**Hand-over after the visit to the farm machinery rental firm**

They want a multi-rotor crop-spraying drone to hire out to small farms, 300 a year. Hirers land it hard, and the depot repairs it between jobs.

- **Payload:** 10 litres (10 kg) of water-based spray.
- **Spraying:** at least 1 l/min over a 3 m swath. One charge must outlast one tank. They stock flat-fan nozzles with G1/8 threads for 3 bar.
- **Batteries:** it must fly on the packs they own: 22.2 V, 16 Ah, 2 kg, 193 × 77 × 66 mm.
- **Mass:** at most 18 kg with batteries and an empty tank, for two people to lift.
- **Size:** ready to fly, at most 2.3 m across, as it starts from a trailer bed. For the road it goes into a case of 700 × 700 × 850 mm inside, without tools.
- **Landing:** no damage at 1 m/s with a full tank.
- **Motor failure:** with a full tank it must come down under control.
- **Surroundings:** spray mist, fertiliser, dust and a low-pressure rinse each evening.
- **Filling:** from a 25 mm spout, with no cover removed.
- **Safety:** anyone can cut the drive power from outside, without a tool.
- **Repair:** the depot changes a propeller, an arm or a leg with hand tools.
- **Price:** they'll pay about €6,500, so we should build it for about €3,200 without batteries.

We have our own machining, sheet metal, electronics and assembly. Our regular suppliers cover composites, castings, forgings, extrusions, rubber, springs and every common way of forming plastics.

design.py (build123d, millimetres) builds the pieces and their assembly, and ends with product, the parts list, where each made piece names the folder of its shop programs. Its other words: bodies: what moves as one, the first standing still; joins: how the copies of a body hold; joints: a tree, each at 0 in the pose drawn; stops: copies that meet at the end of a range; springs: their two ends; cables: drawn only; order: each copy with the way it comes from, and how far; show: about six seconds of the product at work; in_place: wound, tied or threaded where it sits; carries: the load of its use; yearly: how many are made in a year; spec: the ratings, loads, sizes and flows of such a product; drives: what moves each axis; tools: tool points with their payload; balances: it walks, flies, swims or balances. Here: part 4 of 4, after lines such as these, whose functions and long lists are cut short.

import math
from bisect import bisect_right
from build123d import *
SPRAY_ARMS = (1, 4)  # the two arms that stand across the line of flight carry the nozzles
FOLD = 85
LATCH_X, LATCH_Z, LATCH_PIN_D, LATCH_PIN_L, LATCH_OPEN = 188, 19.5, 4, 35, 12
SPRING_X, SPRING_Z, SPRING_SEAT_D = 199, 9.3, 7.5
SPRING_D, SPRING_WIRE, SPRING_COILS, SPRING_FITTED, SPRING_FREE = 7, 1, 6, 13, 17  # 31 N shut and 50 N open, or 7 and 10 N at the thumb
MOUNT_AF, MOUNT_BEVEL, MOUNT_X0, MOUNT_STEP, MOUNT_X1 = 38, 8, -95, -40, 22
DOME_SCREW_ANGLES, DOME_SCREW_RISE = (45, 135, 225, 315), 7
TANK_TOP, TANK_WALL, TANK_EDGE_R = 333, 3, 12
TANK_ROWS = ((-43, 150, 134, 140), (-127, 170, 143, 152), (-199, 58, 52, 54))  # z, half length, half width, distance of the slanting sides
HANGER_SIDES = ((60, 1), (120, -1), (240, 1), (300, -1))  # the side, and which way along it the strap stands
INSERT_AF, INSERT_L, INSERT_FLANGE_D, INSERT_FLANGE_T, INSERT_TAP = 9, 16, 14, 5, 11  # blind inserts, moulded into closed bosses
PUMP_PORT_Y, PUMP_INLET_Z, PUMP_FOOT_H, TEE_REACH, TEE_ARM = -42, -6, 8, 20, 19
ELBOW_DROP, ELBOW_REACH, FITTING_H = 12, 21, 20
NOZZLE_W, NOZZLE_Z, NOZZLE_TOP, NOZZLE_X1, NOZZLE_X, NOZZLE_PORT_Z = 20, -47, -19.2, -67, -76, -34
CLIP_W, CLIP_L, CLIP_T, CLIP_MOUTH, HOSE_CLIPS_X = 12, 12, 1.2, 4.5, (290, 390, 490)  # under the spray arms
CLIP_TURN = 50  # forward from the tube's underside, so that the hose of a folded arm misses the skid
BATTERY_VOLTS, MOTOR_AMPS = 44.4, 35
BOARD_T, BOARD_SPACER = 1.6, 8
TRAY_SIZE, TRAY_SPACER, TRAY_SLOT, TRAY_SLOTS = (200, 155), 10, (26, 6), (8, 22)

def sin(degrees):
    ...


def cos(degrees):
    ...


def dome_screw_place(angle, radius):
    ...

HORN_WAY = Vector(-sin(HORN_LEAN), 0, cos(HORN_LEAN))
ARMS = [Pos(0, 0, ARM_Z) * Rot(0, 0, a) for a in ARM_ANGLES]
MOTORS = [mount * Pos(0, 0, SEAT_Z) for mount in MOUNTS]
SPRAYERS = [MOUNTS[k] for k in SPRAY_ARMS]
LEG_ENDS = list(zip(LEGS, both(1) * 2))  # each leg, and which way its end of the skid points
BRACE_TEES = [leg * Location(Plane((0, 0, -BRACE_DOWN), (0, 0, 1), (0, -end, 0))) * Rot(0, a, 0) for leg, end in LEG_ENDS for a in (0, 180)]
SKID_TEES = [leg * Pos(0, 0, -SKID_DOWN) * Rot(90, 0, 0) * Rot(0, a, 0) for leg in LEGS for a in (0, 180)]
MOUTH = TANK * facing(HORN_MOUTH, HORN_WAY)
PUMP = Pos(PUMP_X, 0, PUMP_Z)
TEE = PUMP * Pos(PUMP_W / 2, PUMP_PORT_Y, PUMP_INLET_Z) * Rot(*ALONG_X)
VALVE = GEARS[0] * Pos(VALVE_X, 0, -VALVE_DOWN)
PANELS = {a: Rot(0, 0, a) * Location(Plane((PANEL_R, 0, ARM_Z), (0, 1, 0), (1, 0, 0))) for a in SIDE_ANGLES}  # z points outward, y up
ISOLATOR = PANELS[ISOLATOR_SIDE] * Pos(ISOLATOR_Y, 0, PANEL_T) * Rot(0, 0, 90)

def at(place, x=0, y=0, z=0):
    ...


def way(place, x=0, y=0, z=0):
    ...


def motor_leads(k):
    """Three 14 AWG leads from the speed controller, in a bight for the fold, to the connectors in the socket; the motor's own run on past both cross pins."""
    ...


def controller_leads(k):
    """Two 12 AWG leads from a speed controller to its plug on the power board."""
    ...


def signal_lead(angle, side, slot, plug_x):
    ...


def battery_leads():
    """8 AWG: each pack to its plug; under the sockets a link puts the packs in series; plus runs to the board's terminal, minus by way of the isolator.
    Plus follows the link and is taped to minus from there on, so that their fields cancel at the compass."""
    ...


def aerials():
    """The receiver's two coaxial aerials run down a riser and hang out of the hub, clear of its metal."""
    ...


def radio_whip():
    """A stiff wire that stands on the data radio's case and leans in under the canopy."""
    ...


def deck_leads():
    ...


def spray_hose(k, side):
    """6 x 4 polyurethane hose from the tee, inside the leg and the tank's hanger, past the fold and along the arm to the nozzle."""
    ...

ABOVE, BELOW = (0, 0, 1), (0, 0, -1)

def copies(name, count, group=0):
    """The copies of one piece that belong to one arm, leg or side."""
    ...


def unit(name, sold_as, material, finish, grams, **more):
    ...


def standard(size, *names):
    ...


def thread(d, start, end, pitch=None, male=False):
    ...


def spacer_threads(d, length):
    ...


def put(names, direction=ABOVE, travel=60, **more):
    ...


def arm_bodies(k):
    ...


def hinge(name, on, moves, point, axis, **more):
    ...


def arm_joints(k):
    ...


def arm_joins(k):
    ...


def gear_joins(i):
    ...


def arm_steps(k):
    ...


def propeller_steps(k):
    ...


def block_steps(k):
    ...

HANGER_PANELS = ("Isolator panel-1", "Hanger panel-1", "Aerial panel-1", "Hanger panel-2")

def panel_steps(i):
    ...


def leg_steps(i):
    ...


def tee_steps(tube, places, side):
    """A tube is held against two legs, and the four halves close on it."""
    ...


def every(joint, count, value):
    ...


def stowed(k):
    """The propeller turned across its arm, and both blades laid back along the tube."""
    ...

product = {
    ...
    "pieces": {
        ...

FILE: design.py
        **unit("Tank insert", "blind mould-in insert M5 for rotational moulding, hexagon 9 x 16 with flange", "stainless steel", "stainless steel", 10.5,
               threads=[thread(5, (0, 0, 0), (0, 0, -INSERT_TAP))]),
        **unit("Blade washer", "ptfe washer M5, 5.2 x 15 x 0.5", "PTFE", "white plastic", 0.17),
        **unit("Canopy washer", "plastic washer M4, 4.3 x 12 x 1, wide, nylon", "PA66", "clear", 0.1),
        **unit("Hinge bush", "flanged plain bush 6 x 8 x 8, flange 12, plastic", "acetal", "dark grey plastic", 0.35),
        **unit("Latch pin", "hardened dowel pin ISO 8734 4 x 35, stainless C1", "stainless steel 420", "stainless steel", 3.4),
        **unit("Cross pin", "slotted spring pin ISO 8752 4 x 36, stainless", "stainless steel", "stainless steel", 2.1),
        **unit("Board spacer", "hexagon standoff M3 x 8, female-female, 5.5 across flats, brass", "brass", "brass", 1.41, threads=spacer_threads(3, BOARD_SPACER)),
        **unit("Tray spacer", "hexagon standoff M4 x 10, female-female, 7 across flats, brass", "brass", "brass", 2.78, threads=spacer_threads(4, TRAY_SPACER)),
        **standard("ISO7380 M3x5", "Spacer screw", "Board screw"),
        **standard("ISO7380 M3x6", "Speed controller screw"),
        **standard("ISO7380 M3x10", "Bracket screw", "Battery socket screw", "Isolator screw"),
        **standard("ISO7380 M4x6", "Tray spacer screw"),
        **standard("ISO7380 M4x8", "Canopy screw", "Deck screw"),
        **standard("ISO7380 M4x10", "Lower plate screw", "Upper plate screw"),
        **standard("ISO7380 M4x12", "Hanger screw"),
        **standard("ISO4762 M3x12", "Clamp screw"),
        **standard("ISO4762 M3x16", "Long clamp screw"),
        **standard("ISO4762 M3x25", "Leg bolt"),
        **standard("ISO4762 M4x8", "Motor screw"),
        **standard("ISO4762 M4x12", "Leg socket bolt", "Pump screw"),
        **standard("ISO4762 M4x16", "Leg socket screw", "Mast screw"),  # class A4-80
        **standard("ISO4762 M5x8", "Terminal screw"),
        **standard("ISO4762 M5x16", "Tank screw"),
        **standard("ISO10642 M3x20", "Propeller screw"),
        **standard("TAPPING 2.9x13", "Brace tee screw", "Skid tee screw"),
        **standard("ISO10511 M3", "Leg nut", "Bracket nut", "Battery socket nut", "Isolator nut"),
        **standard("ISO10511 M4", "Blade nut"),
        **standard("ISO7040 M5", "Hinge nut"),
        **standard("ISO7089 M4", "Leg socket washer", "Blade nut washer"),
        **unit("Tank washer", "wide washer ISO 7093 M5, 5.3 x 15 x 1.2, stainless", "stainless steel", "stainless steel", 1.5),
        **standard("CLINCH M4", "Bracket clinch nut", "Plate clinch nut", "Panel clinch nut"),  # the hardened stainless kind, for sheet to 88 HRB
    },
    "bodies": {"frame": ["Lower plate-1"], **{name: body for k in range(6) for name, body in arm_bodies(k).items()}, "pump rotor": ["Pump rotor-1"], "valve handle": ["Valve handle-1"]},
    "joins": [
        *(join for k in range(6) for join in arm_joins(k)),
        *(join for i in range(4) for join in gear_joins(i)),
        *([f"Bracket clinch nut-{n}", f"Canopy bracket-{n}", "press"] for n in range(1, 5)),
        *([nut, "Lower plate-1", "press"] for nut in copies("Plate clinch nut", 8)),
        *([nut, panel, "press"] for i, panel in enumerate(HANGER_PANELS) for nut in copies("Panel clinch nut", 2, i)),
        *(["Tank-1", insert, "overmould"] for insert in copies("Tank insert", 4)),
        *([terminal, "Power board-1", "solder"] for terminal in copies("Battery terminal", 2)),
        ["Isolator plug-1", "Isolator socket-1", "press"],  # held by its sprung contacts, and pulled by hand
        *([f"Battery plug-{n}", f"Battery socket-{n}", "press"] for n in (1, 2)),  # held by its sprung contacts, and pulled by hand
        *([strap, held, "tie"] for strap in copies("Battery strap", 2) for held in ("Battery tray-1", *copies("Battery pack", 2))),  # closed by hook and loop
        *([clip, f"Arm tube-{k + 1}", "glue"] for j, k in enumerate(SPRAY_ARMS) for clip in copies("Hose clip", len(HOSE_CLIPS_X), j)),
        *([tie, held, "tie"] for tie in copies("Valve tie", 2) for held in ("Leg-2", "Valve body-1")),
        # The hoses are gripped by the fittings' collets and sealed by their O-rings
        ["Tank hose-1", "Outlet elbow-1", "press"], ["Tank hose-1", "Valve body-1", "press"],
        ["Pump hose-1", "Valve body-1", "press"], ["Pump hose-1", "Strainer-1", "press"],
        ["Filler neck-1", "Tank-1", "weld"], ["Outlet spigot-1", "Tank-1", "weld"],  # spin-welded
        ["Mast rod-1", "Mast foot-1", "glue"], ["Mast head-1", "Mast rod-1", "glue"], ["Mast pin-1", "Mast foot-1", "press"],
        # Pads and avionics are stuck on with double-sided tape
        ["Satellite receiver-1", "Mast head-1", "glue"],
        ["Battery pad-1", "Battery tray-1", "glue"], ["Controller pad-1", "Avionics deck-1", "glue"], ["Flight controller-1", "Controller pad-1", "glue"],
        ["Receiver-1", "Avionics deck-1", "glue"], ["Data radio-1", "Avionics deck-1", "glue"],
    ],
    "joints": [
        *(joint for k in range(6) for joint in arm_joints(k)),
        hinge("pump", "frame", "pump rotor", PUMP.position, (0, 1, 0)),
        hinge("valve", "frame", "valve handle", VALVE.position, way(VALVE, y=1), range=[0, 90], holds_by=["Valve handle-1", "Valve body-1"]),
    ],
    "stops": [stop for n in range(1, 7) for stop in (
        {"joint": f"fold {n}", "at": 0, "between": [f"Arm socket-{n}", f"Root block-{n}"]},
        {"joint": f"fold {n}", "at": FOLD, "between": [f"Arm socket-{n}", f"Root block-{n}"]},
        {"joint": f"latch {n}", "at": 0, "between": [f"Latch lever-{n}", f"Arm socket-{n}"]},
        {"joint": f"latch {n}", "at": LATCH_OPEN, "between": [f"Latch lever-{n}", f"Arm socket-{n}"]})],
    "springs": [{"copy": f"Latch spring-{k + 1}", "from": [f"arm {k + 1}", list(at(arm, SPRING_X, 0, SPRING_Z))],
                 "to": [f"latch {k + 1}", list(at(arm, SPRING_X, 0, SPRING_Z + SPRING_FITTED))]} for k, arm in enumerate(ARMS)],
    # A rotor lifts 41 N in hover, at 3300 rpm, 1.3 N m and 18 A, and 83 N at the motor's limit of 35 A, at 4700 rpm.
    "drives": [
        *({"joint": f"rotor {n}", "by": [f"Motor base-{n}", f"Motor bell-{n}"], "rated": 1.5, "peak": 2.6, "speed": 28200, "brake": False} for n in range(1, 7)),
        {"joint": "pump", "by": ["Pump body-1", "Pump rotor-1"], "rated": 0.06, "peak": 0.12, "speed": 18000, "brake": False},
    ],
    "tools": [{"on": "Tank-1", "at": [0, 0, TANK_TOP + TANK_ROWS[1][0]], "payload_kg": 10}],
    "balances": True,  # it flies
    # Rails. 44.4 V (50.4 V full): two 6S 16 Ah packs in series, 70 A in hover and 210 A at most; 8 AWG through the packs' plugs and the isolator to the power board.
    #   Plus and minus lie side by side in the hub, since the compass stands above them.
    #   The isolator is a bridged anti-spark plug on the outside of the hub: pulled by hand, it cuts every drive. It goes in last, with the canopy on, and comes out first.
    #   The packs' protection boards act on charging only, so braking current always flows back into the cells; the clamp diode holds spikes to 82 V, and all on this rail is rated 100 V.
    #   Two taps, each with a fuse of its own on the power board, share a four-core lead to the supply board: 1 A for the avionics and 2 A for the pump.
    #   5 V 1 A, of which 0.8 A is used: a step-down converter on the supply board, on the avionics' tap.
    # Motors 1 to 6: each on its own 60 A speed controller (XT60 and 12 AWG from the power board, three 14 AWG leads through the arm, 35 A at most), sensorless, no brake;
    #   each lead parts at a bullet connector in the arm's socket, and is drawn unbroken through its sleeve
    #   A signal lead runs from each controller to the flight controller.
    # Pump, 0.7 A and 1.4 A peak, straight from its 44.4 V tap: a MOSFET on the supply board, pulsed by the flight controller; twin lead through the belly grommet.
    # Flight controller, 5 V: one lead from the supply board, which also carries the pump's signal and the battery's voltage.
    #   It feeds the receiver, the data radio and the satellite receiver through their leads. In flight the radio disarms motors and pump.
    #   The receiver's two aerials hang out of the hub; the data radio's whip stands under the canopy.
    "cables": [
        *battery_leads(),
        *(lead for k in range(6) for lead in controller_leads(k) + motor_leads(k)),
        signal_lead(60, 1, 0, 11), signal_lead(120, 1, 4, 0), signal_lead(180, 1, 1, -11), signal_lead(240, -1, 2, -11), signal_lead(300, -1, 1, 0), signal_lead(0, -1, 4, 11),
        *deck_leads(),
        *aerials(), radio_whip(),
        spray_hose(SPRAY_ARMS[0], 1), spray_hose(SPRAY_ARMS[1], -1),
    ],
    # Screws that go into tapped metal or clinch nuts are set with medium threadlocker, except the canopy's, which come out for each change of packs.
    # The tank screws are tightened to 3 N m, so that the hangers' feet don't slip on the inserts.
    "order": [
        put("Lower plate-1"), put(copies("Plate clinch nut", 8)), put("Grommet-1"), put(copies("Board spacer", 4)), put(copies("Spacer screw", 4), BELOW, 20),
        {"group": "power board", "steps": [put("Power board-1"), put(copies("Arm lead socket", 6)), put(copies("Battery terminal", 2))]}, put("@power board"), put(copies("Board screw", 4)),
        *(step for k in range(6) for step in block_steps(k)), put(copies("Hub standoff", 6)), put("Mast bracket-1"), put(copies("Lower plate screw", 23), BELOW, 20),
        put(copies("Speed controller", 6)), put(copies("Speed controller screw", 12), BELOW, 20),
        *(put(f"Arm lead plug-{k + 1}", way(ARMS[k], x=1), path=[list(way(ARMS[k], x=12)), [0, 0, 60]]) for k in range(6)),
        put(copies("Leg socket", 4), BELOW), put(copies("Leg socket washer", 12), BELOW, 10), put(copies("Leg socket screw", 8), BELOW, 20), put(copies("Leg socket bolt", 4), BELOW, 20),
        *(step for i in range(4) for step in leg_steps(i)),
        {"group": "pump", "steps": [put(["Pump body-1", "Pump rotor-1"]), put("Strainer-1", (0, -1, 0), 20)]},
        put("@pump", BELOW, 400), put(copies("Pump screw", 4), BELOW, 20), put("Pressure tee-1", (1, 0, 0), 20),
        *({"group": f"bracket {n}", "steps": [put(f"Canopy bracket-{n}"), put(f"Bracket clinch nut-{n}", way(dome_screw_place(a, 0), z=1), 10)]} for n, a in enumerate(DOME_SCREW_ANGLES, 1)),
        {"group": "upper plate", "steps": [
            put("Upper plate-1"), put(["Grommet-2", "Grommet-3", "Mast grommet-1"]), *(put(f"@bracket {n}") for n in range(1, 5)), put(copies("Bracket screw", 8)), put(copies("Bracket nut", 8), BELOW, 20),
            put(copies("Battery socket", 2)), put(copies("Battery socket screw", 4)), put(copies("Battery socket nut", 4), BELOW, 20),
            put(copies("Tray spacer", 4)), put(copies("Tray spacer screw", 4), BELOW, 20)]},
        put(copies("Side panel", 2)), *(step for i in range(4) for step in panel_steps(i)), put("@upper plate"), put(copies("Upper plate screw", 31)),
        *(put(f"{part}-{n}") for n in (1, 2) for part in ("Cable lug", "Terminal screw")),
        {"group": "mast", "steps": [put("Mast foot-1"), put("Mast pin-1", BELOW, 10), put("Mast rod-1"), put("Mast head-1"), put("Satellite receiver-1")]},
        put("@mast"), put("Mast screw-1", BELOW, 20),
        {"group": "tank", "steps": [
            put(copies("Tank insert", 4)), put("Tank-1"), put("Filler neck-1", HORN_WAY), put("Outlet spigot-1", BELOW),
            put("Outlet gasket-1", BELOW), put("Outlet cap-1", BELOW), put("Outlet elbow-1", BELOW), put("Cap gasket-1", HORN_WAY), put("Filler cap-1", HORN_WAY),
            put("Breather valve-1", HORN_WAY, 15), put(copies("Tank hanger", 4)), put(copies("Tank washer", 4)), put(copies("Tank screw", 4))]},
        put("@tank", BELOW, 400), *(put(copies("Hanger screw", 2, i), way(PANELS[a], z=1), 15) for i, (a, _) in enumerate(HANGER_SIDES)),
        *(step for side in (0, 1) for step in tee_steps("Brace", BRACE_TEES, side) + tee_steps("Skid", SKID_TEES, side)),
        *(put(f"Skid sleeve-{i + 1}", way(place, x=end), 100) for i, (place, end) in enumerate(LEG_ENDS)),
        put(["Valve body-1", "Valve handle-1"], way(VALVE, y=-1)), {"put": copies("Valve tie", 2), "in_place": "tied"}, {"put": ["Tank hose-1", "Pump hose-1"], "in_place": "threaded"},
        *(step for k in range(6) for step in arm_steps(k)),
        put(copies("Hose clip", 2 * len(HOSE_CLIPS_X)), (sin(CLIP_TURN), 0, -cos(CLIP_TURN)), 20),
        put("Battery tray-1"), put("Battery pad-1"), put(copies("Deck post", 4)),
        {"group": "deck", "steps": [
            put("Avionics deck-1"), put(copies("Board spacer", 4, 1)), put(copies("Spacer screw", 4, 1), BELOW, 20), put("Supply board-1"), put(copies("Board screw", 4, 1)),
            put("Controller pad-1"), put("Flight controller-1"), put(["Receiver-1", "Data radio-1"])]},
        put("@deck"), put(copies("Deck screw", 4)),
        *(step for k in range(6) for step in propeller_steps(k)),
        put(copies("Battery pack", 2), (-1, 0, 0), 250), {"put": copies("Battery strap", 2), "in_place": "tied"}, put(copies("Battery plug", 2), ABOVE, 40),
        put("Canopy-1", path=[[0, 0, 125], [-40, 0, 0], [0, 0, 60]]),
        *(put(f"Canopy {part}-{n}", way(dome_screw_place(a, 0), z=1), 15) for n, a in enumerate(DOME_SCREW_ANGLES, 1) for part in ("washer", "screw")),
        put("Isolator plug-1", way(ISOLATOR, z=1), 30),
    ],
    "show": [
        {"move": {**{joint: value for k in range(6) for joint, value in stowed(k).items()}, **every("latch", 6, LATCH_OPEN), "valve": 90}, "seconds": 0.7},
        {"move": every("fold", 6, FOLD), "seconds": 0.9},
        {"move": every("fold", 6, 0), "seconds": 0.9},
        {"move": {**every("latch", 6, 0), **every("blade", 12, 0), **every("rotor", 6, 0), "valve": 0}, "seconds": 0.7},
        {"move": {**every("rotor", 6, 1800), "pump": 1440}, "seconds": 3.5, "steady": True},
    ],
    "carries": [{"on": ["Tank-1"], "newtons": 100}],
    "spec": {
        "grams": 14000,
        "volts": BATTERY_VOLTS,
        "loads": [
            *({"on": f"Motor mount-{k + 1}", "newtons": 106, "way": [0, 0, 1], "at": list(MOTORS[k].position)} for k in range(6)),  # full thrust in a gust: 55 N m at the fold
            *({"in": copy, "bar": 0.05} for copy in ("Tank-1", "Filler cap-1"))],  # the breather's 30 mbar and the liquid's head
        # The tank lies on the pump's suction side, and its breather valve holds it within 30 mbar of the air. From the pump's outlet on there are 3 bar,
        # and each nozzle gives 0.6 l/min. The pump's own valves aren't drawn, so the first flow runs on to the tee at the tank's pressure
        "flows": [
            {"of": "water", "bar": 0.05, "in": list(at(MOUTH, z=-10)), "out": list(at(TEE, 0, TEE_ARM - 3, TEE_REACH)), "open": {"valve": 0}, "shut": {"valve": 90}, "bore": 3},
            *({"of": "water", "bar": 3, "in": list(at(place, MOUNT_X0 - FITTING_H + 3, 0, NOZZLE_PORT_Z)), "out": list(at(place, NOZZLE_X, 0, NOZZLE_Z - 12)), "bore": 3} for place in SPRAYERS)],
    },
}
